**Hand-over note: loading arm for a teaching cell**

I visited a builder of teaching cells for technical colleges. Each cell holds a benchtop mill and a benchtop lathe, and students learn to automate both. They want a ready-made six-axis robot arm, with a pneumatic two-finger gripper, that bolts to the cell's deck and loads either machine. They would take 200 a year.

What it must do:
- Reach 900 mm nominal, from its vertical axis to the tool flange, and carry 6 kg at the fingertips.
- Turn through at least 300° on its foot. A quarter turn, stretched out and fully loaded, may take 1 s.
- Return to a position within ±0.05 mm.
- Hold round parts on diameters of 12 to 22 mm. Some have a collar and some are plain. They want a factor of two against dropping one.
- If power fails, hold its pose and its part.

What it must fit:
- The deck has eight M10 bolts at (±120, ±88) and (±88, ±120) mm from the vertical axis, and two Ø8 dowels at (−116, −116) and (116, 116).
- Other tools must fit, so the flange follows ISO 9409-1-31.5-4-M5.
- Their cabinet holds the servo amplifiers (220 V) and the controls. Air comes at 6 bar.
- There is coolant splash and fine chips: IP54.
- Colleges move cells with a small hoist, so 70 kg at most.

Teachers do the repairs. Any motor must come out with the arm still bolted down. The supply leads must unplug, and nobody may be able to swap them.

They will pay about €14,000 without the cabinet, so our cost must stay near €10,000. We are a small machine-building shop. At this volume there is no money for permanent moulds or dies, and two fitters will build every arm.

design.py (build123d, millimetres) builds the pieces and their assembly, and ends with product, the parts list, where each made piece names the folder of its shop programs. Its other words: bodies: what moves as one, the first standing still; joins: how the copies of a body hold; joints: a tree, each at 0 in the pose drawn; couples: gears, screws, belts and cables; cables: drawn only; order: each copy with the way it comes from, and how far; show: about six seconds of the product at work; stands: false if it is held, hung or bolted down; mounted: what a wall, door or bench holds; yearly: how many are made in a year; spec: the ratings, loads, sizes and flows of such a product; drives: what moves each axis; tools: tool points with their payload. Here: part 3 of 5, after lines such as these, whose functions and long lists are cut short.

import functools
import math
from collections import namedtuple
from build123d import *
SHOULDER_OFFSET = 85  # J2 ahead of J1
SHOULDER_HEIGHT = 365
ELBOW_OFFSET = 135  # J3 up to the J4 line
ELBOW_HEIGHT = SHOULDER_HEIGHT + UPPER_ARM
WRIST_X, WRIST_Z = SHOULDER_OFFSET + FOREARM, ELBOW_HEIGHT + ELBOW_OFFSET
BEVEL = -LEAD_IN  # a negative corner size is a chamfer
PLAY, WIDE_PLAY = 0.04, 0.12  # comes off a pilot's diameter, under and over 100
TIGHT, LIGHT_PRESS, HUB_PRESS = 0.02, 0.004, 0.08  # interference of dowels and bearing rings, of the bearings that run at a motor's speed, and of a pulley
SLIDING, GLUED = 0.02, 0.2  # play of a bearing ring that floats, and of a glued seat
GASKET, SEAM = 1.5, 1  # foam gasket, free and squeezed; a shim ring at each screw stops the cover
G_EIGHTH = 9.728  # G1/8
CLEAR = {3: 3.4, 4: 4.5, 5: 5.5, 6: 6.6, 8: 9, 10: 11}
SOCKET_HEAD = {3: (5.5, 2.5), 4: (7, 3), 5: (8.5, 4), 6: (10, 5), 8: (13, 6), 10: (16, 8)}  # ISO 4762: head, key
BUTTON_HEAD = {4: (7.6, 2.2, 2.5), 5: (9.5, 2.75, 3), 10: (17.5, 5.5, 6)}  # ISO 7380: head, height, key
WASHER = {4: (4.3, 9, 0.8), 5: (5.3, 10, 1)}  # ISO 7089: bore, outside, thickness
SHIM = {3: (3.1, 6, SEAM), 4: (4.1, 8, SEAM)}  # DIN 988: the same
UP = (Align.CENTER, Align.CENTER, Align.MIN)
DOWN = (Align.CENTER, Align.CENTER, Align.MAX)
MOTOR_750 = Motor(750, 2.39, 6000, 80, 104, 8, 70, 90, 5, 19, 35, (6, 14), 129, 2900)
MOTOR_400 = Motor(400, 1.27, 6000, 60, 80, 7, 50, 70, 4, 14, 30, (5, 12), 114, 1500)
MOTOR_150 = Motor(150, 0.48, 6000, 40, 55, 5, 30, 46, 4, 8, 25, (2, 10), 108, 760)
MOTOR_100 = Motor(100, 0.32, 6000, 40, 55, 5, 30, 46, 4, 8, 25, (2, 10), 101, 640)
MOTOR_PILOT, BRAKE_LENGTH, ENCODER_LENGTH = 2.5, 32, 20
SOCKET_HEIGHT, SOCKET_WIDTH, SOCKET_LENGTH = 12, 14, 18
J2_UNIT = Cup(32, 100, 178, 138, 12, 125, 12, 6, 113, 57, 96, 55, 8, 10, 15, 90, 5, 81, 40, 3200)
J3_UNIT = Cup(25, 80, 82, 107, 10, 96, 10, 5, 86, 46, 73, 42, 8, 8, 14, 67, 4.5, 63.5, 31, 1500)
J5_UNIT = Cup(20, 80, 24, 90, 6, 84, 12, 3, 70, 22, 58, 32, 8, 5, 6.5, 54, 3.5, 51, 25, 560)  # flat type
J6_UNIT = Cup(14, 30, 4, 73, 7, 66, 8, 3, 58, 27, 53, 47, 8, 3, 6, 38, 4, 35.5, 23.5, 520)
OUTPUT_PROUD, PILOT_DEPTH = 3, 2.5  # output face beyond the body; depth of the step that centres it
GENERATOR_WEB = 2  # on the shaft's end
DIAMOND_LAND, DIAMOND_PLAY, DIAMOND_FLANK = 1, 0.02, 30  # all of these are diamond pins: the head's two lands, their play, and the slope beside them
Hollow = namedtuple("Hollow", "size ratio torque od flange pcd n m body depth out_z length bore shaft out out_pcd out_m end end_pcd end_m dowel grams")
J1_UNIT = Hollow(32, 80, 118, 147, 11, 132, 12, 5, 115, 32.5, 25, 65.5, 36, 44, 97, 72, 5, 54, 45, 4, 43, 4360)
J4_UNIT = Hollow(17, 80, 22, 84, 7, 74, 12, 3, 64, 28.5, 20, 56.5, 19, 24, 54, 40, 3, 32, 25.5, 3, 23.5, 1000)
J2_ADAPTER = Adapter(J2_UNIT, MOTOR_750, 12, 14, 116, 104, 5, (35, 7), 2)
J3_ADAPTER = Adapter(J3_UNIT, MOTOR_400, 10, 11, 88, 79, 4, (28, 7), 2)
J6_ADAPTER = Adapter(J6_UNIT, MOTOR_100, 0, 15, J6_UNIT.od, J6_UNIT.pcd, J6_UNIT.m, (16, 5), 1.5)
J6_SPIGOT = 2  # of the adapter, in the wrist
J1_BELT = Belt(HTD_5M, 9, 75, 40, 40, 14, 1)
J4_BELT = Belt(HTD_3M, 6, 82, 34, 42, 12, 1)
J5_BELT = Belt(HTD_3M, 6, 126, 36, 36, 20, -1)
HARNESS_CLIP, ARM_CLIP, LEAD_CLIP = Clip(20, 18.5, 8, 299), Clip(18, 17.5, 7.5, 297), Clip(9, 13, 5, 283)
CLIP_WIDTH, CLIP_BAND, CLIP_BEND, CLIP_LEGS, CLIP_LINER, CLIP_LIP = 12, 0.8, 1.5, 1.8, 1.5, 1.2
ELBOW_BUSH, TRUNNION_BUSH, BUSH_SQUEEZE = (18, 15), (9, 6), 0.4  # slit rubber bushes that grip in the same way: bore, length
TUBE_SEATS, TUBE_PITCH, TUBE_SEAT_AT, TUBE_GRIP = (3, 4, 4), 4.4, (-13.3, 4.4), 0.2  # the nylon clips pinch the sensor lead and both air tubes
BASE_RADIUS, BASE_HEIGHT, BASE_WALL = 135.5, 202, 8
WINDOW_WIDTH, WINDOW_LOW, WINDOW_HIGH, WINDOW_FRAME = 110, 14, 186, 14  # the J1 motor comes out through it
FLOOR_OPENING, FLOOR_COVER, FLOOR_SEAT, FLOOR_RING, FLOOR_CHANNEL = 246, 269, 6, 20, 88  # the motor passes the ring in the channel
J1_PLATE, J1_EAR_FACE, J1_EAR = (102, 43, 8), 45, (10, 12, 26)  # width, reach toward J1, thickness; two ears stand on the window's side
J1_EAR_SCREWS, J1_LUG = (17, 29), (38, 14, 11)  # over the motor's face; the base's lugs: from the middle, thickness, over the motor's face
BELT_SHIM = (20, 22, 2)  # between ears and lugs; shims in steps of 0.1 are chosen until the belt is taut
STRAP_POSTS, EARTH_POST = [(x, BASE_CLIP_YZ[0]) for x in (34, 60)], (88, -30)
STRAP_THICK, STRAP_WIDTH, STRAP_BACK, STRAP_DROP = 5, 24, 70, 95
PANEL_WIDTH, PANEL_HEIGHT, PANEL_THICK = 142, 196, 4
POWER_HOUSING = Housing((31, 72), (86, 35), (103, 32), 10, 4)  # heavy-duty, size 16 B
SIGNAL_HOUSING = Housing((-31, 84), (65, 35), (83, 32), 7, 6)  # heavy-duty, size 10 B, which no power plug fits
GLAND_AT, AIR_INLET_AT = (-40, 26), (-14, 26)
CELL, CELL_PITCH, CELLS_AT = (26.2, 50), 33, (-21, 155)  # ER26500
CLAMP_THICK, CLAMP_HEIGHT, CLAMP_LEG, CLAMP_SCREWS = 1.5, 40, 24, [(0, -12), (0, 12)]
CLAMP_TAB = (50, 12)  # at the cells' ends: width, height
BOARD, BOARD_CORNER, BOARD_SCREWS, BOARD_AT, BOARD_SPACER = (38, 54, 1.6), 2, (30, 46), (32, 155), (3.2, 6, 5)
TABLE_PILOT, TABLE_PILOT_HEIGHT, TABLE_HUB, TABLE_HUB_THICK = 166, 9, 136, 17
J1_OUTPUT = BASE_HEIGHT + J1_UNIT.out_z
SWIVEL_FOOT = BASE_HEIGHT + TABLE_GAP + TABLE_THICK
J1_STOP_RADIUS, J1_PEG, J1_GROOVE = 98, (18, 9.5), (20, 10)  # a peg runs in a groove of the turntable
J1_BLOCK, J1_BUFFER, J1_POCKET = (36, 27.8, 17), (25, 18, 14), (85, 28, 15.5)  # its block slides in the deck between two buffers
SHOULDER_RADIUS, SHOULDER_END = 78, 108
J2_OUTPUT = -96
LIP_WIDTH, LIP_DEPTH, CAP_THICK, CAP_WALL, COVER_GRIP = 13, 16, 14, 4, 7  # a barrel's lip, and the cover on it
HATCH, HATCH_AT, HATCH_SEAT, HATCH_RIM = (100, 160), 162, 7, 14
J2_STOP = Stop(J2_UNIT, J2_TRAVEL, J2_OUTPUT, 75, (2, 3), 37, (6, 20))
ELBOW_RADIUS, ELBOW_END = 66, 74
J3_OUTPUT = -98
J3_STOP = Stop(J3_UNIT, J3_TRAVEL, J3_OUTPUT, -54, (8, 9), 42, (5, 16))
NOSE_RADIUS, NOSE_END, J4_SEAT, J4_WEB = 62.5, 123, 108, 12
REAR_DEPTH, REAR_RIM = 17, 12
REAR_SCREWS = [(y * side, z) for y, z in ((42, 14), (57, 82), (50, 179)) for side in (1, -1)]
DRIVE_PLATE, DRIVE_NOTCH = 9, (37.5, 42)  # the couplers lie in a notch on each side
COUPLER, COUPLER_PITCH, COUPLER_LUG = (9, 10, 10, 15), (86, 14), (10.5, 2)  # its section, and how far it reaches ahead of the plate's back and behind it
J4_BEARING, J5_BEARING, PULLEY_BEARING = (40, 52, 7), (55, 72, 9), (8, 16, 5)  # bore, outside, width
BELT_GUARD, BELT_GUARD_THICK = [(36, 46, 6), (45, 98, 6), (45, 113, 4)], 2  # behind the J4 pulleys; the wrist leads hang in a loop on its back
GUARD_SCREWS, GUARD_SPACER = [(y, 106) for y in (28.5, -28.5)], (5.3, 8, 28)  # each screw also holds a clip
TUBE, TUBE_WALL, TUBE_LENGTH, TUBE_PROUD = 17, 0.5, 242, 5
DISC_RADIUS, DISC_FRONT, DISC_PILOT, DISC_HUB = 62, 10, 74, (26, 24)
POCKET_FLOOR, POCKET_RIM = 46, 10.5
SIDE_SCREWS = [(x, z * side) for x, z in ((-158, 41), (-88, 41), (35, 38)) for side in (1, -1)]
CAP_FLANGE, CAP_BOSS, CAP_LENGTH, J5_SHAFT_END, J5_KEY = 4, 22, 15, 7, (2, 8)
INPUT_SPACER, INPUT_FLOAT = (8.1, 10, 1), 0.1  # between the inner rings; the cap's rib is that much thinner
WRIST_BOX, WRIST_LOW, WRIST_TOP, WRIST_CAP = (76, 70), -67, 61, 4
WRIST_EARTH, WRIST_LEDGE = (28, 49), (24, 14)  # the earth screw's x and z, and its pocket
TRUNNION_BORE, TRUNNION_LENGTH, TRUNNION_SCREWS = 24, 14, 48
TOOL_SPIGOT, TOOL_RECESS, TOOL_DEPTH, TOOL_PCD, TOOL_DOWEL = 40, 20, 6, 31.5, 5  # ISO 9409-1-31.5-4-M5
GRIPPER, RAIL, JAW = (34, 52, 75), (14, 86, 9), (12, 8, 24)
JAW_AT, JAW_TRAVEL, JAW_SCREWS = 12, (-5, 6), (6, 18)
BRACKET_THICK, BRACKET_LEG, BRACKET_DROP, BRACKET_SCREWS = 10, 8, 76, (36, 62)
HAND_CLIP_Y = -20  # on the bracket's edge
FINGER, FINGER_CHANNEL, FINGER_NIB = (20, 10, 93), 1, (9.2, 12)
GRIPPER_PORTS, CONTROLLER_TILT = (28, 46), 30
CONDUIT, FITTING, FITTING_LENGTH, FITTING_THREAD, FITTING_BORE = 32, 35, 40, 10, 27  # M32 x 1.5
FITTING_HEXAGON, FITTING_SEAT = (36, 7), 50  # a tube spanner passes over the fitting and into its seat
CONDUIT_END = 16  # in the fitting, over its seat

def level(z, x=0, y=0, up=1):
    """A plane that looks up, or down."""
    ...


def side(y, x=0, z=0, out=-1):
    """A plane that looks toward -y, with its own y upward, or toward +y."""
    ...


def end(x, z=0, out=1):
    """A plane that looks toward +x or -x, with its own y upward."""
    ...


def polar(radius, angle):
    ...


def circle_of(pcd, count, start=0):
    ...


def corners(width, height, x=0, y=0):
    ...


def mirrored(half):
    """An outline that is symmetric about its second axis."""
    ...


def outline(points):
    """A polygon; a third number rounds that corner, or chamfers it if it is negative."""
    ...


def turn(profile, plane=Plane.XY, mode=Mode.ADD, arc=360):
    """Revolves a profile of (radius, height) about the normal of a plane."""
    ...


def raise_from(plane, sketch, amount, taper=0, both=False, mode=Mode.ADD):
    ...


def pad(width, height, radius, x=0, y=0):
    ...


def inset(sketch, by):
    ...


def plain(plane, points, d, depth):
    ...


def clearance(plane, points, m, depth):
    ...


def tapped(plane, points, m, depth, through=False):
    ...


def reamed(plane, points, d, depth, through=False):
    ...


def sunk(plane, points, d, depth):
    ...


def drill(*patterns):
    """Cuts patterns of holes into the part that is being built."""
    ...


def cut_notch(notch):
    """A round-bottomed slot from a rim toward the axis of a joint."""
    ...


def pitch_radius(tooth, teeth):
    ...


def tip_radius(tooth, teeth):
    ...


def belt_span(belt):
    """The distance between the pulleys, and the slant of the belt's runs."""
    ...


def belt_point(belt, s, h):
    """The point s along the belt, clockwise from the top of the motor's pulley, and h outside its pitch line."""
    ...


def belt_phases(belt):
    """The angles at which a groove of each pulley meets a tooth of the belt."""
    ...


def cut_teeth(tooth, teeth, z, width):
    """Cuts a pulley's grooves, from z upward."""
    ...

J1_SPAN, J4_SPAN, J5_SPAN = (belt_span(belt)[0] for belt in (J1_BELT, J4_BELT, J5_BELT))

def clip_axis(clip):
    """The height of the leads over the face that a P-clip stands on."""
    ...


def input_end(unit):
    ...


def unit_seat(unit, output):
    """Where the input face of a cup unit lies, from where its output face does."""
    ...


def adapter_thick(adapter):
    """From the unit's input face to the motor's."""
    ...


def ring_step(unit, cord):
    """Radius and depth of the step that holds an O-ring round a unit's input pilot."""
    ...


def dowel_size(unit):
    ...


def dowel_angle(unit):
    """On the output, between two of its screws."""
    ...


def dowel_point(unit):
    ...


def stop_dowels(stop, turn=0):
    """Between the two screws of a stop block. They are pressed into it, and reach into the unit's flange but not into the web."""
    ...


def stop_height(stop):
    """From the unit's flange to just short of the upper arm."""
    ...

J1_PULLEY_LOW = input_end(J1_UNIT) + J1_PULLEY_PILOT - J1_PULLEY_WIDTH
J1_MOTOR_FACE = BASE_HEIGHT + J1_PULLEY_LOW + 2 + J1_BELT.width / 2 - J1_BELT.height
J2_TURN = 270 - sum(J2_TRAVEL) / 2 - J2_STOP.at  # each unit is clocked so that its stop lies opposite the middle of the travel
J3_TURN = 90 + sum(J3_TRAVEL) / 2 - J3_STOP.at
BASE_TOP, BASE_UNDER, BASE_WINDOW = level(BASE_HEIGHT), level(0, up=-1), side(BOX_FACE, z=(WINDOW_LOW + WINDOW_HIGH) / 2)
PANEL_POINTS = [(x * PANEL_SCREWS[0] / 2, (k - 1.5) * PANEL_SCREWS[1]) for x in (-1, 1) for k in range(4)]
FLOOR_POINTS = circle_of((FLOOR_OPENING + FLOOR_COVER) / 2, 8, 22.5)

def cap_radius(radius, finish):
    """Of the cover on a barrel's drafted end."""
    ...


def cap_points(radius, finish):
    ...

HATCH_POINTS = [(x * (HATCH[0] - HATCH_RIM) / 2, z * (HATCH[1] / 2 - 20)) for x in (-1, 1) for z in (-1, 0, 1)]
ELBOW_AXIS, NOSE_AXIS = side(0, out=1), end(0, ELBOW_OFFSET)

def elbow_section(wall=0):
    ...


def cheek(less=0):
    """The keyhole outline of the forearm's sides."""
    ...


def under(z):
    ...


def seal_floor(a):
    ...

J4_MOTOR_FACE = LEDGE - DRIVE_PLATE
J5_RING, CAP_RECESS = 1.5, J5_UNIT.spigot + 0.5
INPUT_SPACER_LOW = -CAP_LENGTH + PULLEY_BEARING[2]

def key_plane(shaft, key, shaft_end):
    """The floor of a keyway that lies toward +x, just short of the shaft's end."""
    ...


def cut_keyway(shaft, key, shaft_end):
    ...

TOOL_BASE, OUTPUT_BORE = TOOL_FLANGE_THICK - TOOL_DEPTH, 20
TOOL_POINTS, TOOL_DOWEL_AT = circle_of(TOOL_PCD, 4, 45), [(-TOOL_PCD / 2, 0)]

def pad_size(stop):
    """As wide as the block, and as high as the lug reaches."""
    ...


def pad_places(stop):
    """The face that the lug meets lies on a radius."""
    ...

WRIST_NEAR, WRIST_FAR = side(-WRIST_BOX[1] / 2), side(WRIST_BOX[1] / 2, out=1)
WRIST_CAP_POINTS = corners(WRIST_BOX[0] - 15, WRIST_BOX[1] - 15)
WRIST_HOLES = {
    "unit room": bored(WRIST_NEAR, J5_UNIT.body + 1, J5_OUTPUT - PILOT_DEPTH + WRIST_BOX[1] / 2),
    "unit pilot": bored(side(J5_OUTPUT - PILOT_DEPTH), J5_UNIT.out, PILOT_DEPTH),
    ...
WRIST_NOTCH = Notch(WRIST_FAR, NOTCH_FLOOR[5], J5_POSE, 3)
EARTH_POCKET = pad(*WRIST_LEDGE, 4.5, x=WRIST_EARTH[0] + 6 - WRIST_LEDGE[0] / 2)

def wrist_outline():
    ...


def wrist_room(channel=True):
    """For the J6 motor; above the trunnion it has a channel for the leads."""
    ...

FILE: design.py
def make_wrist_housing():
    with BuildPart() as wrist:
        raise_from(level(WRIST_LOW), wrist_outline(), WRIST_TOP - WRIST_LOW)
        raise_from(level(0), wrist_room(False), WRIST_LOW, mode=Mode.SUBTRACT)
        raise_from(level(0), wrist_room(), WRIST_TOP, mode=Mode.SUBTRACT)
        raise_from(level(WRIST_EARTH[1]), EARTH_POCKET, WRIST_TOP, mode=Mode.SUBTRACT)
        drill(*WRIST_HOLES.values())
        cut_notch(WRIST_NOTCH)
    return wrist.part


WRIST_CAP_HOLES = {"screws": clearance(level(WRIST_CAP), WRIST_CAP_POINTS, 3, WRIST_CAP), "seats": sunk(level(WRIST_CAP), WRIST_CAP_POINTS, 6.5, 2)}
WRIST_CAP_BEVEL = 2


def make_wrist_cap():
    with BuildPart() as cap:
        raise_from(level(0), wrist_outline(), WRIST_CAP)
        chamfer(cap.edges().group_by(Axis.Z)[-1], WRIST_CAP_BEVEL)
        drill(*WRIST_CAP_HOLES.values())
    return cap.part


BRACKET_BACK, BRACKET_FRONT, BRACKET_SPIGOT = -GRIPPER[0] / 2 - 5, GRIPPER[0] / 2 + BRACKET_LEG, 3
BRACKET_POINTS = [(y * BRACKET_SCREWS[0] / 2, -BRACKET_SCREWS[1]) for y in (-1, 1)]
BRACKET_HOLES = {
    "tool": clearance(level(0), TOOL_POINTS, 5, BRACKET_THICK),
    "seats": sunk(under(-BRACKET_THICK), TOOL_POINTS, 9.5, 5.5),
    "dowel": reamed(level(0), TOOL_DOWEL_AT, TOOL_DOWEL - TIGHT, 6),
    "gripper": clearance(end(BRACKET_FRONT), BRACKET_POINTS, 5, BRACKET_LEG),
    "clip": tapped(end(BRACKET_BACK, -BRACKET_THICK / 2, -1), [(-HAND_CLIP_Y, 0)], 4, 7),
}
BRACKET_SIDE = [(BRACKET_BACK, 0), (BRACKET_BACK, -BRACKET_THICK), (GRIPPER[0] / 2, -BRACKET_THICK), (GRIPPER[0] / 2, -BRACKET_DROP), (BRACKET_FRONT, -BRACKET_DROP), (BRACKET_FRONT, 0)]


def make_gripper_bracket():
    with BuildPart() as bracket:
        raise_from(side(0), outline(BRACKET_SIDE), GRIPPER[1] / 2, both=True)
        turn([(0, 0), ((TOOL_RECESS - PLAY) / 2, 0), ((TOOL_RECESS - PLAY) / 2, BRACKET_SPIGOT, BEVEL), (0, BRACKET_SPIGOT)])
        drill(*BRACKET_HOLES.values())
    return bracket.part


FINGER_BACK, FINGER_SEAT = FINGER[1] - FINGER_CHANNEL, JAW[2]
NIB_TIP, NIB_LEDGE = -FINGER_CHANNEL - FINGER_NIB[0], FINGER_NIB[1] - FINGER[2]
FINGER_SIDE = [(-FINGER_CHANNEL, 0), (-FINGER_CHANNEL, NIB_LEDGE), (NIB_TIP, NIB_LEDGE), (NIB_TIP, -FINGER[2]), (FINGER_BACK - 6, -FINGER[2]), (FINGER_BACK, 10 - FINGER[2], 5), (FINGER_BACK, 0)]
# Each nib is a hook: a part of the rated weight hangs by its collar or groove on the two square ledges, and needs no friction.
# The vees centre necks and plain bars of 12 to 23, and their nitrile pads hold a plain bar with 124 N (65 N a jaw, friction 0.7).
# With the jaws fully closed, opposite pads still stand 0.3 apart.
FINGER_VEE, VEE_ANGLE, FINGER_PAD = 8.2, 94, (10.9, FINGER_NIB[1], 1)
VEE_FLANKS = [Pos(NIB_TIP + FINGER_VEE, 0, NIB_LEDGE - FINGER_NIB[1] / 2) * flank for flank in
              (Plane((*polar(FINGER_PAD[0] / 2 + FINGER_PAD[2], 180 + way * VEE_ANGLE / 2), 0), x_dir=(*polar(1, way * VEE_ANGLE / 2), 0),
                     z_dir=(*polar(1, 90 * way + way * VEE_ANGLE / 2), 0)).location for way in (1, -1))]
FINGER_SLOT = pad(JAW[0] + 0.1, 2 * FINGER_SEAT + 8, 3.5)
FINGER_POINTS = [(0, 1 - z) for z in JAW_SCREWS]
FINGER_HOLES = {"screws": clearance(end(FINGER_BACK), FINGER_POINTS, 4, FINGER_BACK), "seats": sunk(end(FINGER_BACK), FINGER_POINTS, 8, 4)}


def make_finger():
    """Its seat on the jaw is x = 0; the nib grips toward -x, in a vee."""
    with BuildPart() as finger:
        raise_from(side(0), outline(FINGER_SIDE), FINGER[0] / 2, both=True)
        raise_from(end(0, out=-1), FINGER_SLOT, FINGER_CHANNEL, mode=Mode.SUBTRACT)
        half = (FINGER_VEE + 1) * math.tan(math.radians(VEE_ANGLE / 2))
        raise_from(level(-FINGER[2]), outline([(NIB_TIP + FINGER_VEE, 0), (NIB_TIP - 1, half), (NIB_TIP - 1, -half)]), FINGER_NIB[1], mode=Mode.SUBTRACT)
        drill(*FINGER_HOLES.values())
    return finger.part


# ================================================================ Sheet pieces, gaskets and the board
def holed(shape, *groups):
    """A flat outline with groups of (points, diameter) taken out."""
    with BuildSketch() as flat:
        add(shape)
        for points, d in groups:
            with Locations(*points):
                Circle(d / 2, mode=Mode.SUBTRACT)
    return flat.sketch


def disc(d):
    with BuildSketch() as shape:
        Circle(d / 2)
    return shape.sketch


def flat_piece(flat, thick, holes=()):
    with BuildPart() as piece:
        raise_from(level(0), flat, thick)
        drill(*holes)
    return piece.part


def gasket_flat(shape, opening, points, m):
    """Its holes grip the shim rings."""
    with BuildSketch() as flat:
        add(holed(shape, (points, SHIM[m][1] - 0.2)))
        add(opening, mode=Mode.SUBTRACT)
    return flat.sketch


def on_panel(x, z):
    """A point of the panel, from its height over the floor."""
    return x, z - BASE_WINDOW.origin.Z


FLOOR_THICK, HATCH_THICK = 2, 3
HOUSINGS = (POWER_HOUSING, SIGNAL_HOUSING)
CONNECTOR_POINTS = [p for housing in HOUSINGS for p in corners(*housing.screws[::-1], *on_panel(*housing.at))]
CLAMP_POINTS = [on_panel(CELLS_AT[0], CELLS_AT[1] + z) for _, z in CLAMP_SCREWS]
BOARD_POINTS = corners(*BOARD_SCREWS, *on_panel(*BOARD_AT))
PANEL_HOLES = {
    "connectors": tapped(level(PANEL_THICK), CONNECTOR_POINTS, 4, PANEL_THICK, True),
    "clamp": tapped(level(PANEL_THICK), CLAMP_POINTS, 3, PANEL_THICK, True),
    "board": tapped(level(PANEL_THICK), BOARD_POINTS, 3, PANEL_THICK, True),
}


def panel_flat():
    with BuildSketch() as flat:
        add(holed(pad(PANEL_WIDTH, PANEL_HEIGHT, 4), (PANEL_POINTS, CLEAR[4]), ([on_panel(*GLAND_AT), on_panel(*AIR_INLET_AT)], 12.3)))
        for housing in HOUSINGS:
            with Locations(on_panel(*housing.at)):
                RectangleRounded(*housing.cut[::-1], 2, mode=Mode.SUBTRACT)
    return flat.sketch


def floor_flat():
    return holed(disc(FLOOR_COVER), (FLOOR_POINTS, CLEAR[4]))


def hatch_flat():
    return holed(inset(pad(*HATCH, 18), 0.5), (HATCH_POINTS, CLEAR[4]))


def barrel_gasket_flat(radius, finish):
    rim = 2 * cap_radius(radius, finish)
    return gasket_flat(disc(rim), disc(rim - 2 * LIP_WIDTH), cap_points(radius, finish), 4)

GASKETS = {
    "panel": lambda: gasket_flat(pad(PANEL_WIDTH, PANEL_HEIGHT, 4), pad(WINDOW_WIDTH + 2, WINDOW_HIGH - WINDOW_LOW + 2, 6), PANEL_POINTS, 4),
    "floor": lambda: gasket_flat(disc(FLOOR_COVER), disc(FLOOR_OPENING), FLOOR_POINTS, 4),
    "shoulder": lambda: barrel_gasket_flat(SHOULDER_RADIUS, SHOULDER_END),
    "elbow": lambda: barrel_gasket_flat(ELBOW_RADIUS, ELBOW_END),
    "hatch": lambda: gasket_flat(inset(pad(*HATCH, 18), 0.5), inset(pad(*HATCH, 18), HATCH_RIM), HATCH_POINTS, 4),
    "rear": lambda: gasket_flat(elbow_section(0.5), elbow_section(REAR_RIM), REAR_SCREWS, 4),
    "forearm": lambda: gasket_flat(cheek(0.3), cheek(POCKET_RIM), SIDE_SCREWS, 3),
    "wrist": lambda: gasket_flat(wrist_outline(), wrist_room(), WRIST_CAP_POINTS, 3),
}


def make_connector_panel():
    return flat_piece(panel_flat(), PANEL_THICK, PANEL_HOLES.values())


def make_floor_cover():
    return flat_piece(floor_flat(), FLOOR_THICK)


def make_hatch_cover():
    return flat_piece(hatch_flat(), HATCH_THICK)


STRAP_LEG = Plane((clip_axis(HARNESS_CLIP), 0, -STRAP_DROP + STRAP_THICK), x_dir=(0, 0, 1), z_dir=(-1, 0, 0))
STRAP_POINTS, STRAP_HOLES = [(x, 0) for x, _ in STRAP_POSTS], {"clip": tapped(STRAP_LEG, [(HARNESS_CLIP.screw, 0)], 5, STRAP_THICK, True)}


def make_harness_strap():
    """An angle that hangs from two posts; its leg carries the clip."""
    leg, t = clip_axis(HARNESS_CLIP), STRAP_THICK
    section = [(STRAP_BACK, 0), (STRAP_BACK, t), (leg, t, 2 * t), (leg, -STRAP_DROP), (leg + t, -STRAP_DROP), (leg + t, 0, t)]
    with BuildPart() as strap:
        raise_from(side(0), outline(section), STRAP_WIDTH / 2, both=True)
        drill(clearance(level(t), STRAP_POINTS, 5, t), *STRAP_HOLES.values())
    return strap.part


def belt_shim_flat():
    """Its slots open toward +x, so that it slides over the loosened screws from between the ears."""
    width, height, _ = BELT_SHIM
    with BuildSketch() as flat:
        add(pad(width, height, 2, (J1_EAR[1] - width) / 2))
        with Locations(*[(J1_EAR[1] / 2, z - sum(J1_EAR_SCREWS) / 2) for z in J1_EAR_SCREWS]):
            SlotCenterToCenter(J1_EAR[1], CLEAR[5], mode=Mode.SUBTRACT)
    return flat.sketch


def belt_guard_flat():
    return holed(outline(mirrored(BELT_GUARD)), (GUARD_SCREWS, CLEAR[5]))


def finger_pad_flat():
    return outline(corners(*FINGER_PAD[:2]))


def make_belt_shim():
    return flat_piece(belt_shim_flat(), BELT_SHIM[2])


def make_belt_guard():
    return flat_piece(belt_guard_flat(), BELT_GUARD_THICK)


def make_finger_pad():
    return flat_piece(finger_pad_flat(), FINGER_PAD[2])


def make_panel_gasket():
    return flat_piece(GASKETS["panel"](), GASKET)


def make_floor_gasket():
    return flat_piece(GASKETS["floor"](), GASKET)


def make_shoulder_gasket():
    return flat_piece(GASKETS["shoulder"](), GASKET)


def make_elbow_gasket():
    return flat_piece(GASKETS["elbow"](), GASKET)


def make_hatch_gasket():
    return flat_piece(GASKETS["hatch"](), GASKET)


def make_rear_gasket():
    return flat_piece(GASKETS["rear"](), GASKET)


def make_forearm_gasket():
    return flat_piece(GASKETS["forearm"](), GASKET)


def make_wrist_gasket():
    return flat_piece(GASKETS["wrist"](), GASKET)


CLAMP_INSIDE = (CELL_PITCH + CELL[0] + 0.8, CELL[1] + 1)


def clamp_section(inside, leg):
    half, t = inside / 2, CLAMP_THICK
    return outline(mirrored([(half + t, 0, 2 * t), (half + t, leg), (half, leg), (half, t, t)]))


def make_cell_clamp():
    """A tray whose web lies on z = 0; its legs hold the cells sideways, and its tabs endways."""
    with BuildPart() as clamp:
        raise_from(side(0), clamp_section(CLAMP_INSIDE[0], CLAMP_LEG), CLAMP_HEIGHT / 2, both=True)
        raise_from(end(0), clamp_section(CLAMP_INSIDE[1], CLAMP_TAB[1]), CLAMP_TAB[0] / 2, both=True)
        drill(clearance(level(CLAMP_THICK), CLAMP_SCREWS, 3, CLAMP_THICK))
    return clamp.part


def make_battery_board():
    return flat_piece(holed(pad(*BOARD[:2], BOARD_CORNER), (corners(*BOARD_SCREWS), 3.2)), BOARD[2])


# ================================================================ Bought: fasteners
def hex_socket(plane, key, depth):
    with BuildSketch(mode=Mode.PRIVATE) as socket:
        RegularPolygon(key / 2, 6, major_radius=False)
    raise_from(plane, socket.sketch, -depth, mode=Mode.SUBTRACT)


def make_screw(size):
    """ISO 4762 socket cap screw, or ISO 7380 button head screw."""
    kind, m, length = size
    shank = [(0, -length), (m / 2, -length, -min(0.12 * m, 0.6)), (m / 2, 0)]
    with BuildPart() as screw:
        if kind != "Button screw":
            head, key = SOCKET_HEAD[m]
            turn(shank + [(head / 2, 0), (head / 2, m, -0.09 * m), (0, m)])
            hex_socket(level(m), key, 0.55 * m)
        else:
            head, high, key = BUTTON_HEAD[m]
            turn(shank + [(head / 2, 0), (head / 2, 0.15 * high), (0.45 * head, 0.4 * high), (0.6 * key + 0.2, high), (0, high)])
            hex_socket(level(high), key, 0.6 * high)
    return screw.part


def make_ring(bore, outside, thick):
    with BuildPart() as ring:
        turn([(bore / 2, 0), (outside / 2, 0), (outside / 2, thick), (bore / 2, thick)])
    return ring.part


def make_dowel(d, length):
    with BuildPart() as pin:
        turn([(0, 0), (d / 2, 0, BEVEL), (d / 2, length, BEVEL), (0, length)])
    return pin.part


def make_diamond_pin(d, length, land_width=DIAMOND_LAND):
    """The round shank is pressed in with x toward the pilot. The head, below it, bears only on two lands, so that it clocks the joint and leaves the centring to the pilot."""
    head, land = (d - DIAMOND_PLAY) / 2, land_width / 2
    crest = math.sqrt(head ** 2 - land ** 2)
    waist = land + crest * math.tan(math.radians(DIAMOND_FLANK))
    with BuildPart() as pin:
        turn([(0, 0), (head, 0, BEVEL), (head, length / 2), (d / 2, length / 2), (d / 2, length, BEVEL), (0, length)])
        for way in (1, -1):
            relief = [(way * x, y) for x, y in ((land, crest), (waist, 0), (land, -crest), (land, -d), (d, -d), (d, d), (land, d))]
            raise_from(level(0), outline(relief), length / 2, mode=Mode.SUBTRACT)
    return pin.part


def make_key(key):
    with BuildPart() as piece:
        with BuildSketch():
            SlotOverall(key[1], key[0])
        extrude(amount=key[0])
    return piece.part


def make_o_ring(bore, cord):
    with BuildPart() as ring:
        Torus((bore + cord) / 2, cord / 2)
    return ring.part


def make_shaft_seal(adapter):
    """Its back lies on z = 0, and its lip looks toward the grease."""
    shaft, (outside, width) = adapter.motor.shaft / 2, adapter.seal
    with BuildPart() as seal:
        turn([(shaft + 0.8, 0), (outside / 2, 0, -0.3), (outside / 2, width), (outside / 2 - 1.2, width), (outside / 2 - 1.2, 1.3), (shaft + 1.9, 1.3),
              (shaft + 1.6, 0.8 * width), (shaft + 0.6, 0.8 * width), (shaft - 0.15, 0.65 * width)])
    return seal.part


def make_bearing_ring(size, outer):
    """A ring of a sealed deep groove ball bearing; the outer one carries the seals and the balls, which run in the inner one's groove."""
    bore, outside, width = size
    wall = (outside - bore) / 6
    groove = [(bore / 2 + wall, width / 2 - wall), (bore / 2 + 0.6 * wall, width / 2 - wall / 2), (bore / 2 + 0.6 * wall, width / 2 + wall / 2), (bore / 2 + wall, width / 2 + wall)]
    with BuildPart() as ring:
        if outer:
            turn([(outside / 2, 0, -0.2), (outside / 2, width, -0.2), (outside / 2 - wall, width), (outside / 2 - wall, width - 0.3), (bore / 2 + wall + 0.1, width - 0.3),
                  *[(r + 0.1, z) for r, z in groove[::-1]], (bore / 2 + wall + 0.1, 0.3), (outside / 2 - wall, 0.3), (outside / 2 - wall, 0)])
        else:
            turn([(bore / 2, 0, -0.3), (bore / 2 + wall, 0), *groove, (bore / 2 + wall, width), (bore / 2, width, -0.3)])
    return ring.part


def make_block(length, width, height):
    with BuildPart() as block:
        Box(length, width, height, align=UP)
    return block.part


# ================================================================ Bought: servo motors
def motor_section(motor):
    """The square frame, with reliefs in its corners for the screws and their driver."""
    relief = motor.pcd / 2 / math.sqrt(2) - SOCKET_HEAD[motor.m][0] / 2 - 0.5
    with BuildSketch() as section:
        Rectangle(motor.frame, motor.frame)
        with Locations(*corners(2 * relief + motor.frame, 2 * relief + motor.frame)):
            RectangleRounded(motor.frame, motor.frame, 3, mode=Mode.SUBTRACT)
    return section.sketch


def motor_levels(motor):
    """Where the brake and the encoder begin, below the motor's face."""
    return ENCODER_LENGTH + BRAKE_LENGTH - motor.length, ENCODER_LENGTH - motor.length


def socket_planes(motor):
    """Power and encoder socket, side by side on the motor's rear, which its cover lays open: on the +x flank, or on the end of a small one. Their leads leave along each plane's own x."""
    if motor in (MOTOR_150, MOTOR_100):
        return [Plane((0, way * (SOCKET_WIDTH / 2 + 1), -motor.length), x_dir=(1, 0, 0), z_dir=(0, 0, -1)) for way in (1, -1)]
    return [Plane((motor.frame / 2, way * (SOCKET_WIDTH - 1), SOCKET_LENGTH / 2 - motor.length), x_dir=(0, 0, 1), z_dir=(1, 0, 0)) for way in (1, -1)]


def motor_socket(plane):
    """A keyed socket with its plug."""
    across, half = Plane(plane.origin, x_dir=plane.z_dir, z_dir=plane.x_dir), SOCKET_WIDTH / 2
    raise_from(across, outline([(0, -half), (SOCKET_HEIGHT, -half, 3), (SOCKET_HEIGHT, half, 3), (0, half)]), SOCKET_LENGTH / 2 - 2, both=True)
    raise_from(across, Pos(SOCKET_HEIGHT / 2, 0) * disc(SOCKET_HEIGHT - 1), SOCKET_LENGTH / 2)


def make_motor_stator(motor):
    brake = motor_levels(motor)[0]
    with BuildPart() as stator:
        Box(motor.frame, motor.frame, motor.flange, align=DOWN)
        Cylinder(motor.corner / 2, motor.flange, align=DOWN, mode=Mode.INTERSECT)
        raise_from(level(brake), motor_section(motor), -brake - motor.flange)
        turn([(0, 0), ((motor.pilot - PLAY) / 2, 0), ((motor.pilot - PLAY) / 2, MOTOR_PILOT, -0.3), (0, MOTOR_PILOT)])
        turn([(0, MOTOR_PILOT), (motor.shaft / 2 + 0.2, MOTOR_PILOT), (motor.shaft / 2 + 0.2, -12), (0.28 * motor.frame, -12), (0.28 * motor.frame, brake), (0, brake)], mode=Mode.SUBTRACT)
        drill(clearance(level(0), circle_of(motor.pcd, 4, 45), motor.m, motor.flange))
    return stator.part


def make_motor_brake(motor):
    brake, encoder = motor_levels(motor)
    bore, room = motor.shaft / 2 + 0.2, 0.33 * motor.frame
    with BuildPart() as piece:
        raise_from(level(encoder), motor_section(motor), BRAKE_LENGTH)
        turn([(0, brake), (bore, brake), (bore, brake - 6), (room, brake - 6), (room, brake - 11), (bore, brake - 11), (bore, encoder), (0, encoder)], mode=Mode.SUBTRACT)
    return piece.part


def make_motor_encoder(motor):
    encoder = motor_levels(motor)[1]
    with BuildPart() as cap:
        raise_from(level(-motor.length), motor_section(motor), ENCODER_LENGTH)
        for plane in socket_planes(motor):
            motor_socket(plane)
        with Locations((0, 0, encoder)):
            Cylinder(0.3 * motor.frame, ENCODER_LENGTH - 6, align=DOWN, mode=Mode.SUBTRACT)
    return cap.part


def end_thread(motor):
    return tapped(level(motor.reach), [(0, 0)], {19: 6, 14: 5, 8: 3}[motor.shaft], motor.shaft, True)


def make_motor_rotor(motor):
    """Shaft, magnets, brake disc and code disc."""
    brake, encoder = motor_levels(motor)
    r, magnets, lining, code = motor.shaft / 2, 0.28 * motor.frame - 0.5, 0.33 * motor.frame - 1, 0.3 * motor.frame - 2
    with BuildPart() as rotor:
        turn([(0, motor.reach), (r, motor.reach, BEVEL), (r, -12.3), (magnets, -12.3), (magnets, brake + 0.3), (r, brake + 0.3), (r, brake - 6.3), (lining, brake - 6.3), (lining, brake - 10.7),
              (r, brake - 10.7), (r, encoder - 6), (code, encoder - 6), (code, encoder - 7.5), (0, encoder - 7.5)])
        cut_keyway(motor.shaft, motor.key, motor.reach)
        drill(end_thread(motor))
    return rotor.part


# ================================================================ Bought: strain wave reducers
def output_thick(unit):
    return unit.out_thread + 3


def unit_start(unit):
    return 180 / unit.n if unit in (J5_UNIT, J6_UNIT) else 0


def dowel_hole(plane, unit):
    d, length = dowel_size(unit)
    return plain(plane, [dowel_point(unit)], d, length / 2 + 1)


def make_cup_housing(unit, points=(), d=0):
    """Circular spline and the crossed roller bearing's outer ring; the flange's input face is z = 0. Points are further holes in the flange."""
    top, floor = unit.length - OUTPUT_PROUD, unit.length - output_thick(unit) - 0.3
    pilot, body = (unit.pilot - PLAY) / 2, (unit.body - PLAY) / 2
    with BuildPart() as housing:
        turn([(unit.teeth / 2 + 0.2, -unit.spigot), (pilot, -unit.spigot, -0.3), (pilot, 0), ((unit.od - PLAY) / 2, 0, BEVEL), ((unit.od - PLAY) / 2, unit.flange, BEVEL), (body, unit.flange),
              (body, top, BEVEL), (unit.out / 2 + 0.3, top), (unit.out / 2 + 0.3, floor), (unit.teeth / 2 + 0.2, floor)])
        drill(clearance(level(unit.flange), circle_of(unit.pcd, unit.n, unit_start(unit)), unit.m, unit.flange))
        if points:
            drill(plain(level(unit.flange), points, d, unit.flange))
    return housing.part


def cup_threads(unit):
    return tapped(level(unit.length), circle_of(unit.out_pcd, unit.out_n, 22.5), unit.out_m, unit.out_thread, True)


def make_cup_output(unit):
    """The flexspline's cup and the output flange on its crossed rollers."""
    floor, out = unit.length - output_thick(unit), (unit.out - PLAY) / 2
    centre = [(OUTPUT_BORE / 2, unit.length, -0.3), (OUTPUT_BORE / 2, unit.length - 3), (0, unit.length - 3)] if unit == J6_UNIT else [(0, unit.length)]
    with BuildPart() as output:
        turn([(0, floor), (unit.teeth / 2 - 0.8, floor), (unit.teeth / 2 - 0.8, 0.5), (unit.teeth / 2, 0.5), (unit.teeth / 2, floor), (out, floor), (out, unit.length, BEVEL), *centre])
        drill(cup_threads(unit), dowel_hole(level(unit.length), unit))
    return output.part


def make_wave_generator(unit, shaft, key, shaft_end):
    """The cam with its thin bearing; its web bears on the shaft's end."""
    cam, boss, hub, top = unit.teeth / 2 - 1, shaft / 2 + key[0] + 1.5, unit.spigot + 0.3, shaft_end + GENERATOR_WEB
    screw, wide = CLEAR[{19: 6, 14: 5, 8: 3}[shaft]] / 2, min(0.4 * unit.size + 1, top - 1)
    with BuildPart() as generator:
        turn([(shaft / 2, -hub, -0.3), (shaft / 2 + 1.2, -hub), (shaft / 2 + 1.2, -1.5), (boss, -1.5), (boss, 0.8), (cam, 0.8, -0.3), (cam, wide, -0.3), (boss, wide), (boss, top), (screw, top), (screw, shaft_end), (shaft / 2, shaft_end)])
        with Locations((0, 0, -hub)):
            Box(shaft / 2 + 0.4 * key[0] + 0.15, key[0], shaft_end + hub, align=(Align.MIN, Align.CENTER, Align.MIN), mode=Mode.SUBTRACT)
    return generator.part


def make_hollow_housing(unit):
    """The flange's lower face is z = 0, and the output looks up."""
    body, top = (unit.body - PLAY) / 2, unit.out_z - OUTPUT_PROUD
    with BuildPart() as housing:
        turn([(unit.shaft / 2 + 0.45, -unit.depth), (body, -unit.depth, -0.8), (body, 0), (unit.od / 2, 0), (unit.od / 2, unit.flange, BEVEL), (body, unit.flange), (body, top, -0.8),
              (unit.out / 2 + 0.45, top), (unit.out / 2 + 0.45, 2), (unit.shaft / 2 + 0.45, 2)])
        drill(clearance(level(unit.flange), circle_of(unit.pcd, unit.n), unit.m, unit.flange))
    return housing.part


def hollow_threads(unit):
    """Those of the output, and those of the input end."""
    return (tapped(level(unit.out_z), circle_of(unit.out_pcd, unit.n), unit.out_m, 1.5 * unit.out_m + 1, True),
            tapped(under(input_end(unit)), circle_of(unit.end_pcd, 6), unit.end_m, 5.5, True))


def make_hollow_output(unit):
    with BuildPart() as output:
        turn([(unit.shaft / 2 + 0.45, 2.3), ((unit.out - PLAY) / 2, 2.3), ((unit.out - PLAY) / 2, unit.out_z, BEVEL), (unit.shaft / 2 + 0.45, unit.out_z)])
        drill(hollow_threads(unit)[0], dowel_hole(level(unit.out_z), unit))
    return output.part


def make_hollow_input(unit):
    low, collar = input_end(unit), -unit.depth - 0.4
    with BuildPart() as shaft:
        turn([(unit.bore / 2, low), ((unit.end - PLAY) / 2, low, BEVEL), ((unit.end - PLAY) / 2, collar), (unit.shaft / 2, collar), (unit.shaft / 2, low + unit.length, BEVEL), (unit.bore / 2, low + unit.length)])
        drill(hollow_threads(unit)[1])
    return shaft.part


# ================================================================ Bought: belts and motor pulleys
def make_belt(belt):
    """The motor's pulley turns about the origin, the driven one further along x."""
    span, slant = belt_span(belt)
    half = [(u, -belt.tooth.line - depth) for u, depth in belt.tooth.form]
    tooth = [(-u, h) for u, h in half[::-1]] + half
    r1, r2 = (pitch_radius(belt.tooth, n) + belt.tooth.back for n in (belt.driver, belt.driven))
    (x1, y1), (x2, y2) = (r1 * math.sin(slant), r1 * math.cos(slant)), (span + r2 * math.sin(slant), r2 * math.cos(slant))
    with BuildPart() as loop:
        with BuildSketch(level(-belt.width / 2)):
            with BuildLine():
                Line((x1, y1), (x2, y2))
                ThreePointArc((x2, y2), (span + r2, 0), (x2, -y2))
                Line((x2, -y2), (x1, -y1))
                ThreePointArc((x1, -y1), (-r1, 0), (x1, y1))
            make_face()
            Polygon(*[belt_point(belt, (k + 0.5) * belt.tooth.pitch + u, h) for k in range(belt.teeth) for u, h in tooth][::-1], align=None, mode=Mode.SUBTRACT)
        extrude(amount=belt.width)
    return loop.part


def pulley_sizes(belt):
    """Width of the teeth, thickness of a flange, the set screws' thread, and the middle of the hub."""
    face, flange, m = (belt.width + 2, 1.5, 5) if belt == J1_BELT else (belt.width + 1.5, 1, 3)
    return face, flange, m, belt.hub * (face / 2 + flange + 4)


def set_screw_planes(belt, motor):
    return [Plane((*polar(motor.shaft / 2, a), pulley_sizes(belt)[3]), z_dir=(*polar(1, a), 0)) for a in (90, 180)]


def make_motor_pulley(belt, motor):
    """With a keyway and two set screws; the belt's middle is z = 0."""
    face, flange, m, hub = pulley_sizes(belt)
    tip = tip_radius(belt.tooth, belt.driver)
    with BuildPart() as pulley:
        Cylinder(tip, face)
        cut_teeth(belt.tooth, belt.driver, -face / 2, face)
        with Locations(*[(0, 0, way * (face + flange) / 2) for way in (-1, 1)]):
            Cylinder(tip + 2.5, flange)
        with Locations((0, 0, hub)):
            Cylinder(motor.shaft / 2 + 6, 8)
        Cylinder(motor.shaft / 2, 60, mode=Mode.SUBTRACT)
        Box(motor.shaft / 2 + 0.4 * motor.key[0] + 0.15, motor.key[0], 60, align=(Align.MIN, Align.CENTER, Align.CENTER), mode=Mode.SUBTRACT)
        for plane in set_screw_planes(belt, motor):
            raise_from(plane.offset(-1), disc(m), 8, mode=Mode.SUBTRACT)
    return pulley.part


def make_set_screws(belt, motor):
    m = pulley_sizes(belt)[2]
    with BuildPart() as screws:
        for plane in set_screw_planes(belt, motor):
            raise_from(plane, disc(m), 5)
            hex_socket(plane.offset(5), m / 2, 2.5)
    return screws.part


# ================================================================ Bought: electrics and air
def hexagon(z, across, height):
    with BuildSketch(mode=Mode.PRIVATE) as flats:
        RegularPolygon(across / 2, 6, major_radius=False)
    raise_from(level(z), flats.sketch, height)


def make_conduit_fitting():
    with BuildPart() as fitting:
        turn([(0, -FITTING_THREAD), (16, -FITTING_THREAD, -0.8), (16, 0), (FITTING / 2, 0), (FITTING / 2, FITTING_LENGTH, 0.8), (0, FITTING_LENGTH)])
        hexagon(0, *FITTING_HEXAGON)
        turn([(0, -FITTING_THREAD), (FITTING_BORE / 2 + 1, -FITTING_THREAD), (FITTING_BORE / 2, 1 - FITTING_THREAD), (FITTING_BORE / 2, CONDUIT_END), (CONDUIT / 2 + 0.3, CONDUIT_END), (CONDUIT / 2 + 0.3, FITTING_LENGTH), (0, FITTING_LENGTH)], mode=Mode.SUBTRACT)
    return fitting.part


INSERT_BACK, LEVER_WIDTH = PANEL_THICK + 12, 56


def make_connector(housing):
    """Bulkhead housing with its insert and a lever over each end; the flange lies on z = 0."""
    length = housing.screws[0] - 10
    lever = [(length / 2 - 20, 7, 3), (length / 2 + 2, 9, 5), (length / 2 + 15, 33), (length / 2 + 10, 38), (length / 2 - 6, 22, 4), (length / 2 - 16, 31, 2), (length / 2 - 22, 28, 2)]
    with BuildPart() as connector:
        for way in (-1, 1):
            raise_from(side(0), outline([(way * x, *rest) for x, *rest in lever]), LEVER_WIDTH / 2, both=True)
        Box(length + 19, LEVER_WIDTH - 8, 80, mode=Mode.SUBTRACT)  # open, the levers leave the screws free
        with Locations(side(0, z=12)):
            with Locations((14 - length / 2, 0), (length / 2 - 14, 0)):
                Cylinder(3, LEVER_WIDTH - 2)
        raise_from(level(0), pad(length + 20, 43, 4), 4)
        raise_from(level(4), pad(length, 41, 5), 24)
        raise_from(level(18), pad(length - 9, 35, 3), 10, mode=Mode.SUBTRACT)
        raise_from(level(-INSERT_BACK), pad(length - 15, 33, 2), INSERT_BACK + 24)
        pitch = 28 / housing.columns
        contacts = [(7 * (i - (housing.rows - 1) / 2), pitch * (j - (housing.columns - 1) / 2)) for i in range(housing.rows) for j in range(housing.columns)]
        drill(clearance(level(4), corners(*housing.screws), 4, 4), plain(level(24), contacts, 2.4, 5))
    return connector.part


def make_bulkhead(bore, length):
    """A gland or bulkhead fitting with an M12 thread; it bears on z = 0."""
    with BuildPart() as gland:
        turn([(bore / 2, -10), (6, -10, BEVEL), (6, 0), (6.5, 0), (6.5, length, 2), (bore / 2, length)])
        hexagon(0, 15, 4)
        Cylinder(bore / 2, 60, mode=Mode.SUBTRACT)
    return gland.part


def make_bulkhead_elbow():
    """The air tube plugs into its M12 thread from below, and leaves along +x."""
    with BuildPart() as elbow:
        turn([(0, -10), (6, -10, BEVEL), (6, 0), (6, 16, 2), (0, 16)])
        hexagon(0, 15, 3)
        raise_from(end(0, 9.5), disc(11), 18)
        drill(plain(end(18, 9.5), [(0, 0)], 6.1, 21), plain(under(-10), [(0, 0)], 6.1, 20))
    return elbow.part


def make_lock_nut():
    with BuildPart() as nut:
        hexagon(0, 15, 2.8)
        Hole(6)
    return nut.part


def make_cell():
    with BuildPart() as cell:
        turn([(0, 0), (CELL[0] / 2, 0, 1), (CELL[0] / 2, CELL[1], 1), (0, CELL[1])])
    return cell.part


def make_tube_bush():
    """It is pushed over an end of the cable tube, which lies at z = 0, and leaves its whole bore free."""
    seat, outside = (TUBE + GLUED) / 2, TUBE / 2 + 1.5
    with BuildPart() as bush:
        turn([(seat, 1 - TUBE_PROUD, -0.3), (outside, 1 - TUBE_PROUD), (outside, 2, 0.5), (TUBE / 2 - TUBE_WALL, 2, 1.2), (TUBE / 2 - TUBE_WALL, 0), (seat, 0)])
    return bush.part


def make_p_clip(clip):
    """The steel band. The leads run along y; both legs lie on z = 0, toward +x."""
    loop, bend, tip = clip_axis(clip) - CLIP_BAND / 2, CLIP_BEND + CLIP_BAND / 2, clip.screw + CLIP_WIDTH / 2
    upper = CLIP_LEGS - CLIP_BAND / 2
    fall = math.degrees(math.asin((clip_axis(clip) - upper - bend) / (loop + bend)))
    knee = polar(loop + bend, fall)[0]
    with BuildPart() as band:
        with BuildLine(Plane.XZ) as path:
            Line((tip, CLIP_BAND / 2), (0, CLIP_BAND / 2))
            CenterArc((0, clip_axis(clip)), loop, -90, -270 - fall)
            CenterArc((knee, upper + bend), bend, 180 - fall, 90 + fall)
            Line((knee, upper), (tip, upper))
        with BuildSketch(end(tip, CLIP_BAND / 2, -1)):
            Rectangle(CLIP_WIDTH, CLIP_BAND)
        sweep(path=path.line)
        drill(plain(level(CLIP_LEGS), [(clip.screw, 0)], WASHER[5][0], CLIP_LEGS))
        fillet(band.edges().filter_by(Axis.Z).group_by(Axis.X)[-1], 0.4 * CLIP_WIDTH)
    return band.part


def make_clip_liner(clip):
    """A rubber channel that grips the band's edges; the screw presses its lips flat on the face below."""
    with BuildPart() as liner:
        with BuildSketch(Plane.YZ) as channel:
            with Locations((0, CLIP_LINER / 2)):
                Rectangle(CLIP_WIDTH + 2 * CLIP_LIP, 2 * CLIP_BAND + CLIP_LINER)
            with Locations((0, CLIP_BAND / 2)):
                Rectangle(CLIP_WIDTH + 0.1, CLIP_BAND + 0.1, mode=Mode.SUBTRACT)
            with Locations((0, -0.5)):
                Rectangle(CLIP_WIDTH - 4, CLIP_LIP, mode=Mode.SUBTRACT)
        extrude(amount=clip.run)
        revolve(channel.sketch, Axis((0, 0, clip_axis(clip)), (0, 1, 0)), clip.arc)
        split(bisect_by=Plane.XY)
    return liner.part


def make_slit_bush(size, seat):
    """It is opened round the leads, and pushed into a bore that is a little smaller."""
    with BuildPart() as bush:
        turn([(size[0] / 2, 0, BEVEL), ((seat + BUSH_SQUEEZE) / 2, 0, BEVEL), ((seat + BUSH_SQUEEZE) / 2, size[1], BEVEL), (size[0] / 2, size[1], BEVEL)])
        Box(seat, 0.1, size[1], align=(Align.MIN, Align.CENTER, Align.MIN), mode=Mode.SUBTRACT)
    return bush.part


TERMINAL, TERMINAL_SLEEVE = (5.3, 9, 1), (6.6, 7, 17)  # ring: bore, outside, thickness; sleeve: diameter, from, to


def make_earth_terminal():
    """Its ring lies on z = 0, and its wire leaves along +x."""
    d, start, finish = TERMINAL_SLEEVE
    with BuildPart() as terminal:
        Cylinder(TERMINAL[1] / 2, TERMINAL[2], align=UP)
        Box(start + 1, 2.8, TERMINAL[2], align=(Align.MIN, Align.CENTER, Align.MIN))
        raise_from(end(start, d / 2 + 0.05), disc(d), finish - start)
        drill(plain(level(TERMINAL[2]), [(0, 0)], TERMINAL[0], TERMINAL[2]))
    return terminal.part


def make_coupler():
    """A keyed socket with its latched plug behind it; its screw lug lies on z = 0, toward +x."""
    (high, wide, ahead, behind), (screw, thick) = COUPLER, COUPLER_LUG
    with BuildPart() as coupler:
        raise_from(level(-ahead), pad(high, wide, 0.8), ahead + behind)
        raise_from(level(0), pad(screw + 3, 7, 1, x=(screw + 4) / 2), thick)
        raise_from(side(0), outline([(high / 2, 5), (high / 2 + 1.5, 5), (high / 2 + 2.5, behind - 1), (high / 2 + 1.5, behind - 1), (high / 2, 9)]), 1.7, both=True)
        drill(clearance(level(thick), [(screw, 0)], 3, thick))
    return coupler.part


VALVE = (60, 27, 18)  # length, port face to port face, thickness
VALVE_OUTLETS, VALVE_EXHAUSTS, PILOT_BLOCK, COIL = (-9.5, 9.5), (-16, 16), 12, 26
INLET_HEIGHT = 26  # of the inlet fitting, which holds a non-return valve
VALVE_PORTS = [tapped(side(VALVE[1] / 2, z=VALVE[2] / 2, out=1), [(x, 0) for x in VALVE_OUTLETS], G_EIGHTH, 8, True),
               tapped(side(-VALVE[1] / 2, z=VALVE[2] / 2), [(x, 0) for x in (0, *VALVE_EXHAUSTS)], G_EIGHTH, 6, True)]


def make_valve_body():
    """It lies on its side on z = 0, with the spool along x and the outlets at +y."""
    with BuildPart() as body:
        Box(*VALVE, align=UP)
        fillet(body.edges().filter_by(Axis.X), 1)
        drill(*VALVE_PORTS, plain(level(VALVE[2]), [(-8, -9), (8, -9)], 3.3, VALVE[2]))
    return body.part


def make_valve_coil():
    """Pilot block, coil and plug at +x."""
    start = VALVE[0] / 2
    with BuildPart() as coil:
        raise_from(end(start, VALVE[2] / 2), pad(VALVE[1] - 1, VALVE[2] - 0.6, 1), PILOT_BLOCK)
        raise_from(end(start + PILOT_BLOCK, COIL / 2 + 0.2), pad(COIL, COIL, 3), COIL)
        raise_from(end(start + PILOT_BLOCK + COIL, COIL / 2), pad(18, 18, 2), 12)
        raise_from(end(start + PILOT_BLOCK + COIL + 12, COIL / 2), disc(11), 8)
    return coil.part


def make_push_in(tube, high=16):
    """A straight fitting; its G1/8 thread points to -z."""
    with BuildPart() as fitting:
        turn([(0, -5), (G_EIGHTH / 2, -5, -0.4), (G_EIGHTH / 2, 0), (tube / 2 + 3, 0), (tube / 2 + 3, high - 3), (tube / 2 + 1.5, high - 3), (tube / 2 + 1.5, high - 1), (tube / 2 + 3, high - 1), (tube / 2 + 3, high), (0, high)])
        hexagon(0, 12, 6)
        drill(plain(level(high), [(0, 0)], tube + 0.1, 12), plain(level(high), [(0, 0)], tube - 1.5, high + 5))
    return fitting.part


def make_silencer():
    with BuildPart() as silencer:
        turn([(0, -5), (G_EIGHTH / 2, -5, -0.4), (G_EIGHTH / 2, 0), (5.5, 0), (5.5, 4), (4, 14, 1), (0, 14)])
        hexagon(0, 12, 3.5)
    return silencer.part


def make_speed_controller():
    """An elbow with a throttle; its M5 thread points to -z and its tube leaves along +x."""
    with BuildPart() as elbow:
        turn([(0, -3.5), (2.5, -3.5, -0.4), (2.5, 0), (5, 0), (5, 13), (2, 13), (2, 16), (3.5, 16), (3.5, 19, -0.4), (0, 19)])
        raise_from(end(0, 7.5), disc(9), 17)
        drill(plain(end(17, 7.5), [(0, 0)], 4.1, 10))
    return elbow.part


def make_clip():
    """A nylon clip with a tight seat for the sensor lead and for each air tube; its foot lies on z = 0."""
    y, z = TUBE_SEAT_AT
    with BuildPart() as clip:
        raise_from(end(0), outline([(5, 0), (5, 2), (-4.5, 2), (-4.5, 9, 2), (-22, 9, 2), (-22, 0)]), 5, both=True)
        with BuildSketch(end(0)):
            for k, d in enumerate(TUBE_SEATS):
                with Locations((y + (1 - k) * TUBE_PITCH, z)):
                    Circle((d - TUBE_GRIP) / 2)
            with Locations((y - TUBE_PITCH, z)):
                Rectangle(4 * TUBE_PITCH, 2)  # they are slid in from the open side
        extrude(amount=5, both=True, mode=Mode.SUBTRACT)
        drill(clearance(level(2), [(0, 0)], 4, 2))
    return clip.part


# ================================================================ Bought: gripper
GRIPPER_THREADS = [tapped(end(GRIPPER[0] / 2, BRACKET_THICK), BRACKET_POINTS, 5, 10, True), tapped(side(-GRIPPER[1] / 2), [(0, -z) for z in GRIPPER_PORTS], 5, 4.5, True)]
JAW_THREADS = tapped(end(JAW[1] / 2), [(0, -z) for z in JAW_SCREWS], 4, JAW[1], True)
SENSOR, SENSOR_AT = (4, 4, 22), (9, 20)


def make_gripper_body():
    """Its top is z = 0; the jaws run along y on the rail below."""
    with BuildPart() as body:
        raise_from(level(-GRIPPER[2]), outline([(*p, -1.5) for p in corners(*GRIPPER[:2])]), GRIPPER[2])
        with Locations((0, 0, -GRIPPER[2])):
            Box(*RAIL, align=DOWN)
        with Locations(*[(x * SENSOR_AT[0], (GRIPPER[1] - SENSOR[1]) / 2, 0) for x in (-1, 1)]):  # slots for the sensors
            Box(SENSOR[0], SENSOR[1], GRIPPER[2] - 15, align=DOWN, mode=Mode.SUBTRACT)
        drill(*GRIPPER_THREADS)
    return body.part


def make_gripper_jaw():
    """The top of its block is z = 0, and the finger bolts to the block's +x face."""
    with BuildPart() as jaw:
        Box(JAW[1], JAW[0], JAW[2], align=DOWN)
        with Locations((2, 0, 0)):  # the carriage hooks round the rail
            with Locations((0, 0, -1)):
                Box(JAW[1] + 4, RAIL[0] + 6, RAIL[2] - 2, align=UP)
            with Locations((0, 0, 0.1)):
                Box(30, RAIL[0] + 0.2, RAIL[2], align=UP, mode=Mode.SUBTRACT)
        drill(JAW_THREADS)
    return jaw.part


# ================================================================ Where things stand
def up(z, angle=0):
    return Pos(0, 0, z) * Rot(0, 0, angle)


FLIP = Rot(180, 0, 0)
TABLE, SWIVEL = up(J1_OUTPUT), up(SWIVEL_FOOT)
ARM, ELBOW, CENTRE = Pos(SHOULDER_OFFSET, 0, SHOULDER_HEIGHT), Pos(SHOULDER_OFFSET, 0, ELBOW_HEIGHT), Pos(WRIST_X, 0, WRIST_Z)

# Reducers, each with its output toward +z
J1_AT = up(BASE_HEIGHT)
J2_AT, J3_AT = ARM * side(unit_seat(J2_UNIT, J2_OUTPUT)).location, ELBOW * side(unit_seat(J3_UNIT, J3_OUTPUT)).location
J4_AT = ELBOW * NOSE_AXIS.offset(J4_SEAT).location
J5_AT = CENTRE * side(-POCKET_FLOOR - J5_UNIT.flange, out=1).location
J6_AT = CENTRE * under(WRIST_LOW + J6_SPIGOT - J6_ADAPTER.flange).location
J1_CASE, J2_CASE, J3_CASE = J1_AT * up(0, 15), J2_AT * up(0, J2_TURN), J3_AT * up(0, J3_TURN)

# Belt drives: the middle of the motor's face, with x toward the driven pulley
J1_DRIVE = Pos(0, -J1_SPAN, 0) * up(J1_MOTOR_FACE, 90)
J4_DRIVE = ELBOW * end(J4_MOTOR_FACE, ELBOW_OFFSET - J4_SPAN, out=-1).location * up(0, 90)
J5_DRIVE = CENTRE * side(-POCKET_FLOOR, -J5_SPAN).location

BELT_DRIVES = {1: (J1_DRIVE, J1_BELT), 4: (J4_DRIVE, J4_BELT), 5: (J5_DRIVE, J5_BELT)}
BELT_AT = {n: drive * up(belt.height) for n, (drive, belt) in BELT_DRIVES.items()}

# Motors, each with its sockets toward +x
MOTORS = {1: MOTOR_750, 2: MOTOR_750, 3: MOTOR_400, 4: MOTOR_150, 5: MOTOR_150, 6: MOTOR_100}
ADAPTERS = {2: (J2_AT * up(0, 180), J2_ADAPTER), 3: (J3_AT * up(0, 90), J3_ADAPTER), 6: (J6_AT * up(0, -90), J6_ADAPTER)}
MOTOR_AT = {1: J1_DRIVE * up(0, 180), 4: J4_DRIVE * up(0, 90), 5: J5_DRIVE, **{n: at * up(-adapter_thick(a)) for n, (at, a) in ADAPTERS.items()}}
ROTOR_AT = {**MOTOR_AT, **{n: drive * up(0, belt_phases(belt)[0]) for n, (drive, belt) in BELT_DRIVES.items()}}
PULLEY_AT = {n: ROTOR_AT[n] * up(belt.height) for n, (_, belt) in BELT_DRIVES.items()}
KEY_AT = {n: ROTOR_AT[n] * key_plane(motor.shaft, motor.key, motor.reach).location for n, motor in MOTORS.items()}

# What turns at the input of each reducer
J1_INPUT = J1_AT * up(0, 90 + belt_phases(J1_BELT)[1])
J4_INPUT = J4_AT * up(0, 90 - belt_phases(J4_BELT)[1])
J5_INPUT = J5_AT * up(0, -belt_phases(J5_BELT)[1])
SHAFT_END = {n: a.motor.reach - adapter_thick(a) for n, (_, a) in ADAPTERS.items()}
GENERATOR_AT = {n: at for n, (at, _) in ADAPTERS.items()}
SEAL_AT = {n: at * up(seal_floor(a)) for n, (at, a) in ADAPTERS.items()}


def ring_seats(at, unit, cord, web=0):
    """The O-ring under a unit's flange and, behind a web, that under its adapter."""
    middle = ring_step(unit, cord)[1] / 2
    return [at * up(-middle)] + [at * up(middle - web)] * bool(web)


RINGS_AT = {**{n: ring_seats(at, a.unit, a.ring, a.web) for n, (at, a) in ADAPTERS.items()}, 5: ring_seats(J5_AT, J5_UNIT, J5_RING)}
UNITS = {1: J1_UNIT, 2: J2_UNIT, 3: J3_UNIT, 4: J4_UNIT, 5: J5_UNIT, 6: J6_UNIT}
OUTPUT_DOWELS = [at * up(0, dowel_angle(unit)) * Pos(unit.dowel, 0, (unit.out_z if isinstance(unit, Hollow) else unit.length) - dowel_size(unit)[1] / 2)
                 for at, unit in zip((J1_AT, J2_AT, J3_AT, J4_AT, J5_AT, J6_AT), UNITS.values())]

J1_STOP_AT = Pos(0, J1_STOP_RADIUS, BASE_HEIGHT - J1_POCKET[2])
J1_BUFFERS = [J1_STOP_AT * Pos(way * (J1_BLOCK[0] + J1_BUFFER[0]) / 2, 0, 0) for way in (1, -1)]
J2_STOP_AT, J3_STOP_AT = J2_CASE * up(J2_UNIT.flange, J2_STOP.at), J3_CASE * up(J3_UNIT.flange, J3_STOP.at)
STOPS = {2: (J2_STOP_AT, J2_STOP), 3: (J3_STOP_AT, J3_STOP)}
STOP_PADS = {n: [at * up(stop_height(stop) - pad_size(stop)[2]) * place for place in pad_places(stop)] for n, (at, stop) in STOPS.items()}
STOP_DOWELS = {n: [at * Pos(*p, -stop.dowel[1] / 2) for p in stop_dowels(stop)] for n, (at, stop) in STOPS.items()}
J1_PULLEY_AT, SLEEVE_AT = J1_INPUT * up(J1_PULLEY_LOW), TABLE * up(TABLE_HUB_THICK)
DRIVE_SHAFT_AT, DRIVE_PLATE_AT = J4_INPUT * up(input_end(J4_UNIT)), ELBOW * end(J4_MOTOR_FACE).location
J4_BEARING_AT = DRIVE_PLATE_AT * Pos(0, ELBOW_OFFSET, DRIVE_PLATE - J4_BEARING[2])
DISC_AT = J4_AT * up(J4_UNIT.out_z)
TUBE_AT = DISC_AT * up(DISC_HUB[1] + TUBE_PROUD - TUBE_LENGTH)
TRUNNION_AT = CENTRE * WRIST_FAR.location
J5_BEARING_AT = TRUNNION_AT * up(TRUNNION_LENGTH - 2 - J5_BEARING[2])
PULLEY_BEARINGS = [J5_AT * up(z) for z in (INPUT_SPACER_LOW + INPUT_SPACER[2], -CAP_LENGTH)]
